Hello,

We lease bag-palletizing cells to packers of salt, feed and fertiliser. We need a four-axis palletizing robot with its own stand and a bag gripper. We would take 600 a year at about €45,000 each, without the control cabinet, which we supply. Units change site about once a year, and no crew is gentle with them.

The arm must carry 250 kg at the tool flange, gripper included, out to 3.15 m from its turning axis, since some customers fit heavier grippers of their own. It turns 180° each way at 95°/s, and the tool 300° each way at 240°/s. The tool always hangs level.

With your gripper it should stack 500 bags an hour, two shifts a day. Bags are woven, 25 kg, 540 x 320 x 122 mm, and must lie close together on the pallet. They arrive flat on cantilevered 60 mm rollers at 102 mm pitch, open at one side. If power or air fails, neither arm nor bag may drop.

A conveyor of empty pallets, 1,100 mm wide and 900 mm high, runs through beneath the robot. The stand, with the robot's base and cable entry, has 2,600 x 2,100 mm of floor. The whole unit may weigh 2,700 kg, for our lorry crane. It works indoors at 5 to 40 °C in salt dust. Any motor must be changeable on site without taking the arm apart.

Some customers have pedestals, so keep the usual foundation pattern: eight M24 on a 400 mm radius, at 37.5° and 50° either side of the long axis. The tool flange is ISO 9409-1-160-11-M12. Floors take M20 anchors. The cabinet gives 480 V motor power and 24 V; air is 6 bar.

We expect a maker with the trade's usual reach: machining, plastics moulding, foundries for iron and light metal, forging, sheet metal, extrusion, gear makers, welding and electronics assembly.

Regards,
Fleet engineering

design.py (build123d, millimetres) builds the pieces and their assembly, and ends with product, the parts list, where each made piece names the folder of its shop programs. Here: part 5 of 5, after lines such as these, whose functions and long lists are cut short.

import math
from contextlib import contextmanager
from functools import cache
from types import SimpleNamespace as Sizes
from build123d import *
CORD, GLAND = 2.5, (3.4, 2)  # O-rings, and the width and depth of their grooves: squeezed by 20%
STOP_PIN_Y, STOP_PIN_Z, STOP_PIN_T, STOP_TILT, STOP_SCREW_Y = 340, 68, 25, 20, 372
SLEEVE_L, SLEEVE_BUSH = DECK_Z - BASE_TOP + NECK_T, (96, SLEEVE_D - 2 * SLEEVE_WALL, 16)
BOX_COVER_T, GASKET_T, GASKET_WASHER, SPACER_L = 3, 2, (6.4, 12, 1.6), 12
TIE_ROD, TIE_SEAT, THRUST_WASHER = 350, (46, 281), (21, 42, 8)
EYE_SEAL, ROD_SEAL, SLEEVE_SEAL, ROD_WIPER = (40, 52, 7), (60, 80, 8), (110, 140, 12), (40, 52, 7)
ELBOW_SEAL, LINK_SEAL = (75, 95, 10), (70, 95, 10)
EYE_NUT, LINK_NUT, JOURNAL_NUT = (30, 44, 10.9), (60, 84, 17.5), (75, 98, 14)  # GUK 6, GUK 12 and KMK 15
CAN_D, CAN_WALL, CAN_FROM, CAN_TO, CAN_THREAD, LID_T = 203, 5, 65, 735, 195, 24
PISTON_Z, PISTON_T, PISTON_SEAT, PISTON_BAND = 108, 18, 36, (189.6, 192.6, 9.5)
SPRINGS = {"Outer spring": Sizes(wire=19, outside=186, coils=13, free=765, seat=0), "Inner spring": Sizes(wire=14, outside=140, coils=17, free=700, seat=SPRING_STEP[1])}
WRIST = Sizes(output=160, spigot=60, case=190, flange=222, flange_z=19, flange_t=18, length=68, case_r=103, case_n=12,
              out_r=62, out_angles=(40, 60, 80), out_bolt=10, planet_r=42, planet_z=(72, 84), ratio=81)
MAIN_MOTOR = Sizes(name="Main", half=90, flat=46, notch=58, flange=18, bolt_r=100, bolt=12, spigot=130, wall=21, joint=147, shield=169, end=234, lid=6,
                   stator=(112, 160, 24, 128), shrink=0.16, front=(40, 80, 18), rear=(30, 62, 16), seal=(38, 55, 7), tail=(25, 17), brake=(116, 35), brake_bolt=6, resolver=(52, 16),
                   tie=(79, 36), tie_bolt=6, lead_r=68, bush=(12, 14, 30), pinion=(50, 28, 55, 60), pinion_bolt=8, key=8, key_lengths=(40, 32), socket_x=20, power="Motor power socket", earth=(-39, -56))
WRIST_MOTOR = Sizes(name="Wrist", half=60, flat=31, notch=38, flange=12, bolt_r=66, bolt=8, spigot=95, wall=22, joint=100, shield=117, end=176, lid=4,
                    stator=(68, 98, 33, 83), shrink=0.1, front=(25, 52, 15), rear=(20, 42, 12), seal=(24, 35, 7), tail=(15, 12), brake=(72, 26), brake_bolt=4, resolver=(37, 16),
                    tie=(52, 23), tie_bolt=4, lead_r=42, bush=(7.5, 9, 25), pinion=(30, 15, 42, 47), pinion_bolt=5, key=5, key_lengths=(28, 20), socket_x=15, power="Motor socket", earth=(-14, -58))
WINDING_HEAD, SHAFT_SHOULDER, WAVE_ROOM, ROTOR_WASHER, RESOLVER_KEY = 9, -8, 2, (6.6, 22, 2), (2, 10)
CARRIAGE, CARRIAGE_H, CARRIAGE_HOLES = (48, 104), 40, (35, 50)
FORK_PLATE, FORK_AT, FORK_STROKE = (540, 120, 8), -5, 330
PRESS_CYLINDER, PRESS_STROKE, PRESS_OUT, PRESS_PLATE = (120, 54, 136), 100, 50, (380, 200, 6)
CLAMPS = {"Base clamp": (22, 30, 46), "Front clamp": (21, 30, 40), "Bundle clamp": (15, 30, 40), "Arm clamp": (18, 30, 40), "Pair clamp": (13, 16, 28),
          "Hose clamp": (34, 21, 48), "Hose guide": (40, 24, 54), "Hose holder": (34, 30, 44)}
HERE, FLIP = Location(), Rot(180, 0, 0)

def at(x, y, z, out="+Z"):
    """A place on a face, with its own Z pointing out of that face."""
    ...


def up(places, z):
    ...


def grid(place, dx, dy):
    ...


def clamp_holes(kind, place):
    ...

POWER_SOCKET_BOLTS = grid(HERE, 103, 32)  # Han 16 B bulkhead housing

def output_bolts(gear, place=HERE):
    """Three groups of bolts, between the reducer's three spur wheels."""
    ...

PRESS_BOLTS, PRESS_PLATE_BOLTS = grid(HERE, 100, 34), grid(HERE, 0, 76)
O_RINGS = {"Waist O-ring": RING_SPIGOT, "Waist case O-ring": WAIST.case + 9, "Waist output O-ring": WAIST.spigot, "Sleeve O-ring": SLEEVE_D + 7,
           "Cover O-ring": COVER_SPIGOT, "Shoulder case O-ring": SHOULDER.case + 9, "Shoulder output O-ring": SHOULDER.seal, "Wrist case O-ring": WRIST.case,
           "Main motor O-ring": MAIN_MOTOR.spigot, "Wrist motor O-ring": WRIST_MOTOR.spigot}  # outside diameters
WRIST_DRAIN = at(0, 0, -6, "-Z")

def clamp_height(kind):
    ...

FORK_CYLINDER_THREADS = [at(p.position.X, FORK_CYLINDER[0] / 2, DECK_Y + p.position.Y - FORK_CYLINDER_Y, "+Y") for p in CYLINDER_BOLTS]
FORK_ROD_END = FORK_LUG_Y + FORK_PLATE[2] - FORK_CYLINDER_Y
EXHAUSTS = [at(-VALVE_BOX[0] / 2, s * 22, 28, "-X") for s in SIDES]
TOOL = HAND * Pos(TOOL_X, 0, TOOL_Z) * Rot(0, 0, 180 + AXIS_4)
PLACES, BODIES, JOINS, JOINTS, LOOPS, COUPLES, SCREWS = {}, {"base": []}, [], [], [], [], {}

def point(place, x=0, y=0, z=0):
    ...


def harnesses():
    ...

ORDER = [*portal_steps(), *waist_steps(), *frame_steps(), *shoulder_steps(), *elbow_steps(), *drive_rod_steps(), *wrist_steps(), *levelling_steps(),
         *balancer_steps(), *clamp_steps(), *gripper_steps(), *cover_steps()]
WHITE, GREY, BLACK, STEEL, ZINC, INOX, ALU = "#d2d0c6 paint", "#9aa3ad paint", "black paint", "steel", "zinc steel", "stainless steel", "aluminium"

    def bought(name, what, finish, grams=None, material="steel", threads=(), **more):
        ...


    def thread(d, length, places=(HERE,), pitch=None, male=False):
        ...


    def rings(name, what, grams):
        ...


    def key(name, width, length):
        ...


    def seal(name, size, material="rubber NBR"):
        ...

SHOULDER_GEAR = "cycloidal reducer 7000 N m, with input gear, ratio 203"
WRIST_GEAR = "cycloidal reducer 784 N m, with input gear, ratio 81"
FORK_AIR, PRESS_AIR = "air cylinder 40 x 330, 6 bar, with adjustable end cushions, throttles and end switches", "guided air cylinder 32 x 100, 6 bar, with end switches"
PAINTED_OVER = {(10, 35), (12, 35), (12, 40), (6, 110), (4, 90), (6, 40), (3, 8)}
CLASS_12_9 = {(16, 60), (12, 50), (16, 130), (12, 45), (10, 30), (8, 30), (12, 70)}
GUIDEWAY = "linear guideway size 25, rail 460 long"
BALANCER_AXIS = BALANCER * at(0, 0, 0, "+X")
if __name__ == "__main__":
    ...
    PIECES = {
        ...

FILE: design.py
        **bought("Shoulder reducer output", SHOULDER_GEAR, WHITE, 56000), **bought("Shoulder reducer case", SHOULDER_GEAR, WHITE, 22000), **bought("Shoulder input gear", SHOULDER_GEAR, STEEL, 560),
        **bought("Wrist reducer output", WRIST_GEAR, STEEL, 9000, threads=thread(10, 20, output_bolts(WRIST, FLIP)) + thread(16, 14, [WRIST_DRAIN], 1.5)),
        **bought("Wrist reducer case", WRIST_GEAR, WHITE, 4000), **bought("Wrist input gear", WRIST_GEAR, STEEL, 160),
        # All roller bearings are packed with grease, between lip seals and caps.
        **rings("Crank bearing", "ball bearing 61848 C3, sealed", 4500), **rings("Elbow bearing", "tapered roller bearing 32012 X", 600),
        **rings("Wrist bearing", "tapered roller bearing 32010 X", 380), **rings("Rod bearing", "spherical roller bearing 22210", 600),
        **rings("Eye bearing", "spherical roller bearing 22206", 290),
        **seal("Eye seal", EYE_SEAL), **seal("Sleeve seal", SLEEVE_SEAL), **seal("Rod seal", ROD_SEAL), **seal("Elbow seal", ELBOW_SEAL), **seal("Link seal", LINK_SEAL),
        **bought("Blanking cap", "blanking cap, hole 26", WHITE, material="TPE"), **key("Resolver key", *RESOLVER_KEY),
        **bought("Sleeve bush", "edge protection bush {} x {} x {}".format(*SLEEVE_BUSH), "black plastic", material="PA6"),
        **bought("Piston band", "piston guide tape 9.5 x 1.5, cut from the roll", "brown plastic", material="PTFE", flexible=True),
        **{k: v for n, d in O_RINGS.items() for k, v in bought(n, f"O-ring {d - 2 * CORD:g} x {CORD}", "black rubber", material="rubber NBR").items()},
        **bought("Button boot", "sealing boot for a push button, hole 12", "black rubber", material="silicone"),
        **bought("Rod wiper", "rod wiper seal 40 x 52 x 7", "black rubber", material="rubber NBR"),
        **bought("Eye nut", "slotted lock nut with nylon insert GUK M30 x 1.5", STEEL, threads=thread(EYE_NUT[0], EYE_NUT[2], [FLIP], 1.5)),
        **bought("Link nut", "slotted lock nut with nylon insert GUK M60 x 2", STEEL, threads=thread(LINK_NUT[0], LINK_NUT[2], [FLIP], 2)),
        **bought("Journal nut", "self-locking shaft nut KMK 15", WHITE, threads=thread(JOURNAL_NUT[0], JOURNAL_NUT[2], [FLIP], 2)),
        "Tie rod": {"bought": f"ROD M20x{TIE_ROD}"}, "Tie rod nut": {"bought": "ISO7040 M20"}, "Piston nut": {"bought": "ISO10511 M12x1.25"},
        **{f"Set screw {size}": {"bought": f"ISO4026 {size}", "finish": WHITE} for size in ("M6x6", "M8x16", "M12x12")}, "Gasket washer": {"bought": "ISO7089 M6"},
        **bought("Rotor washer", "wide washer ISO 7094, 6.6 x 22 x 2", ZINC), **bought("Wrist shim", "laminated shim 17 x 49 x 2", STEEL),
        "Base dowel": {"bought": "ISO2338 16x50"}, "Flange dowel": {"bought": "ISO2338 12x30"}, **bought("Diamond pin", "diamond locating dowel pin 16 x 50, press-fit shank", STEEL),
        **{n: {"bought": "ISO4762 M{}x{}".format(*size) + " 12.9" * (size in CLASS_12_9), "finish": WHITE if size in PAINTED_OVER else "blackened steel" if size in CLASS_12_9 else ZINC}
           for n, size in SCREWS.items() if size[0] < 24},
        **bought("Screw M24x110", "socket cap screw M24 x 110, class 8.8", "blackened steel", threads=thread(24, 110, male=True)),
        **bought("Earth screw", "socket cap screw M6 x 10 with captive serrated lock washer", ZINC, threads=thread(6, 9.3, male=True)),
        **bought("Oil plug", "screw plug M16 x 1.5, with captive seal", WHITE, threads=thread(16, 12, pitch=1.5, male=True)),
        **bought("Drain coupling", "oil drain coupling M16 x 1.5, with seal and cap", "black plastic", 90, threads=thread(16, 12, pitch=1.5, male=True)),
        **bought("Motor socket", "M17 flange socket with gasket, keyed, crimp contacts, 630 V", "nickel", 30, "brass"),
        **bought("Motor power socket", "M23 flange socket with gasket, 4 crimp contacts, 630 V 28 A", "nickel", 60, "brass"),
        **bought("Signal socket", "M23 panel socket, 12 pins", "nickel", 60, "brass", thread(20, 14, pitch=1.5, male=True)),
        **bought("Air union", "bulkhead air union M20 x 1.5", "brass", 60, "brass", thread(20, 14, pitch=1.5, male=True)),
        **bought("Socket nut", "lock nut M20 x 1.5", "nickel", 10, "brass", thread(20, 6, [FLIP], 1.5)),
        **bought("Power socket", "heavy-duty bulkhead socket 16 B, 16 pins in four modules, 830 V 40 A", "grey paint", 220, "aluminium", thread(4, 5, up(POWER_SOCKET_BOLTS, 5))),
        **bought("Damper", "polyurethane buffer 50 x 44 x 20 on a steel plate", WHITE, 120, "TPU"),  # its screw clamps the plate
        **bought("Oval plug", "oval blanking grommet 124 x 52", "black rubber", material="rubber EPDM"), **bought("Oval grommet", "oval open grommet 124 x 52", "black rubber", material="rubber EPDM"),
        **bought("Cable entry", "split oval membrane grommet 124 x 52, for five cables", "black rubber", material="rubber EPDM"),
        **bought("Hose holder", "conduit clamp, bore 34", "black plastic", material="PA6"),
        **{k: v for n in ("Front clamp", "Bundle clamp", "Pair clamp") for k, v in bought(n, f"cable clamp DIN 3015, bore {CLAMPS[n][0]}", "black plastic", material="PA6").items()},
        **{k: v for kind, what in (("Base clamp", "cable clamp"), ("Arm clamp", "cable clamp"), ("Hose clamp", "conduit clamp"), ("Hose guide", "sliding conduit guide"))
           for k, v in bought(kind, f"{what}, two latched shells, threads in the upper one, bore {CLAMPS[kind][0]}", "black plastic", None, "PA6",
                              thread(6, clamp_height(kind) - CLAMPS[kind][1], clamp_holes(kind, Pos(0, 0, clamp_height(kind))))).items()},
        **bought("Board spacer", "hexagon spacer M3 x 12", "brass", None, "brass", thread(3, SPACER_L, [FLIP])),
        **{k: v for d in (6, 8) for k, v in bought(f"Slot nut M{d}", f"T-slot nut M{d}, slot 8", ZINC, threads=thread(d, 10, [Pos(0, 0, -1)])).items()},
        **bought("Rail", GUIDEWAY, STEEL, 1480), **bought("Carriage", GUIDEWAY, STEEL, 690, threads=thread(6, 12, grid(at(0, 0, -CARRIAGE_H, "-Z"), *CARRIAGE_HOLES))),
        **bought("Rail stop", "buffer 13 x 12 on a steel bush, for a size 25 rail", "black plastic"), **bought("Corner bracket", "corner bracket 40 x 40 x 28, slot 8", ALU, material="aluminium"),
        **bought("Silencer", "sintered exhaust silencer G3/8", "copper", 45, "bronze", thread(16.7, 8, pitch=1.337, male=True)),
        **bought("Fork cylinder", FORK_AIR, ALU, 1500, "aluminium", thread(6, 11, FORK_CYLINDER_THREADS)),
        **bought("Fork piston", FORK_AIR, "chrome", 750, threads=thread(12, 24, [Pos(0, 0, FORK_ROD_END)], 1.25, True)),
        **bought("Press cylinder", PRESS_AIR, ALU, 1400, "aluminium", thread(6, 14, PRESS_BOLTS)), **bought("Press piston", PRESS_AIR, STEEL, 900),
        **bought("Valve island", "valve island 24 V, two bistable 5/2 valves, with check valve, filter regulator and pressure switch", "dark grey plastic", 900, "aluminium", thread(16.7, 10, EXHAUSTS, 1.337)),
        **bought("Junction box", "field-bus I/O module 24 V, 4 outputs, 8 inputs, with M12 and M8 sockets and air union", "dark grey plastic", 300, "PA6"),
        **bought("Salt bag", "woven bag of salt, 25 kg", "#dfe6e4 plastic", 25000, "fabric", prop=True),
    }

    def drive(axis, m, k, rated, peak, speed):
        return {"joint": f"axis {axis}", "by": [f"{m.name} motor stator-{k}", f"{m.name} motor magnets-{k}"], "rated": rated, "peak": peak, "speed": speed, "brake": True}

    product = {
        "name": "Four-axis palletizing robot, 250 kg, 3.15 m, with bag gripper",
        "yearly": 600,
        "pieces": PIECES,
        "bodies": BODIES,
        "joins": JOINS,
        "joints": sorted(JOINTS, key=lambda j: j["moves"].startswith("rotor")),
        "loops": LOOPS,
        "couples": COUPLES,
        "stops": [*[{"joint": "fork", "at": v, "between": ["Fork piston-1", "Fork cylinder-1"]} for v in (0, FORK_STROKE)],
                  {"joint": "press", "at": 0, "between": ["Press plate-1", "Salt bag-1"]},  # without a bag it goes 50 further
                  {"joint": "press", "at": PRESS_OUT, "between": ["Press piston-1", "Press cylinder-1"]},
                  *[{"joint": "stop pin", "at": v, "between": ["Stop pin-1", "Base-1"]} for v in (-2 * STOP_TILT, 0)]],
        "followers": [{"joint": "stop pin", "between": ["Stop pin-1", "Waist ring-1"], "pushed": True}],
        "springs": [{"copy": n + "-1", "from": ["balancer rod", point(BALANCER_AXIS, z=PISTON_Z + PISTON_T + s.seat)], "to": ["balancer", point(BALANCER_AXIS, z=CAN_TO - LID_T - s.seat)]}
                    for n, s in SPRINGS.items()],
        # Rated: motor torque x ratio x 0.85, or the reducer's rating if that is less. Peak: 2.5 x the reducer's rating, or 3 x the motor's if that is less.
        "drives": [drive(1, MAIN_MOTOR, 1, 4900, 12250, 95), drive(2, MAIN_MOTOR, 2, 6900, 17500, 95), drive(3, MAIN_MOTOR, 3, 6900, 17500, 95), drive(4, WRIST_MOTOR, 1, 550, 1650, 240),
                   {"joint": "fork", "by": ["Fork cylinder-1", "Fork piston-1"], "rated": 630, "peak": 750, "speed": 600},
                   {"joint": "press", "by": ["Press cylinder-1", "Press piston-1"], "rated": 360, "peak": 480, "speed": 300}],
        "tools": [{"on": "Turning disc-1", "at": point(TOOL), "payload_kg": 250}],
        "harnesses": harnesses(),
        "order": ORDER,
        "show": [{"move": {"axis 2": -15, "axis 3": -20}, "seconds": 0.7},
                 {"move": {"axis 1": -150, "axis 2": 10, "axis 3": -10, "axis 4": 180}, "seconds": 1.9},
                 {"move": {"axis 1": 60, "axis 2": 15, "axis 3": 0, "axis 4": -43}, "seconds": 2.5},
                 {"move": {"axis 2": 52, "axis 3": 38}, "seconds": 1},
                 {"move": {"fork": FORK_STROKE, "press": PRESS_OUT}, "seconds": 0.7}],
        "stands": False,
        "mounted": [f"Foot plate-{k}" for k in (1, 2, 3, 4)],
        # The arm's 1740 kg and the portal's 665, with an estimated 50 for the gripper and 25 for the bag.
        "spec": {"grams": 2480000, "volts": 480, "watts": 3000, "mates": [["Turning disc-1", "PCD 160"]]},
    }
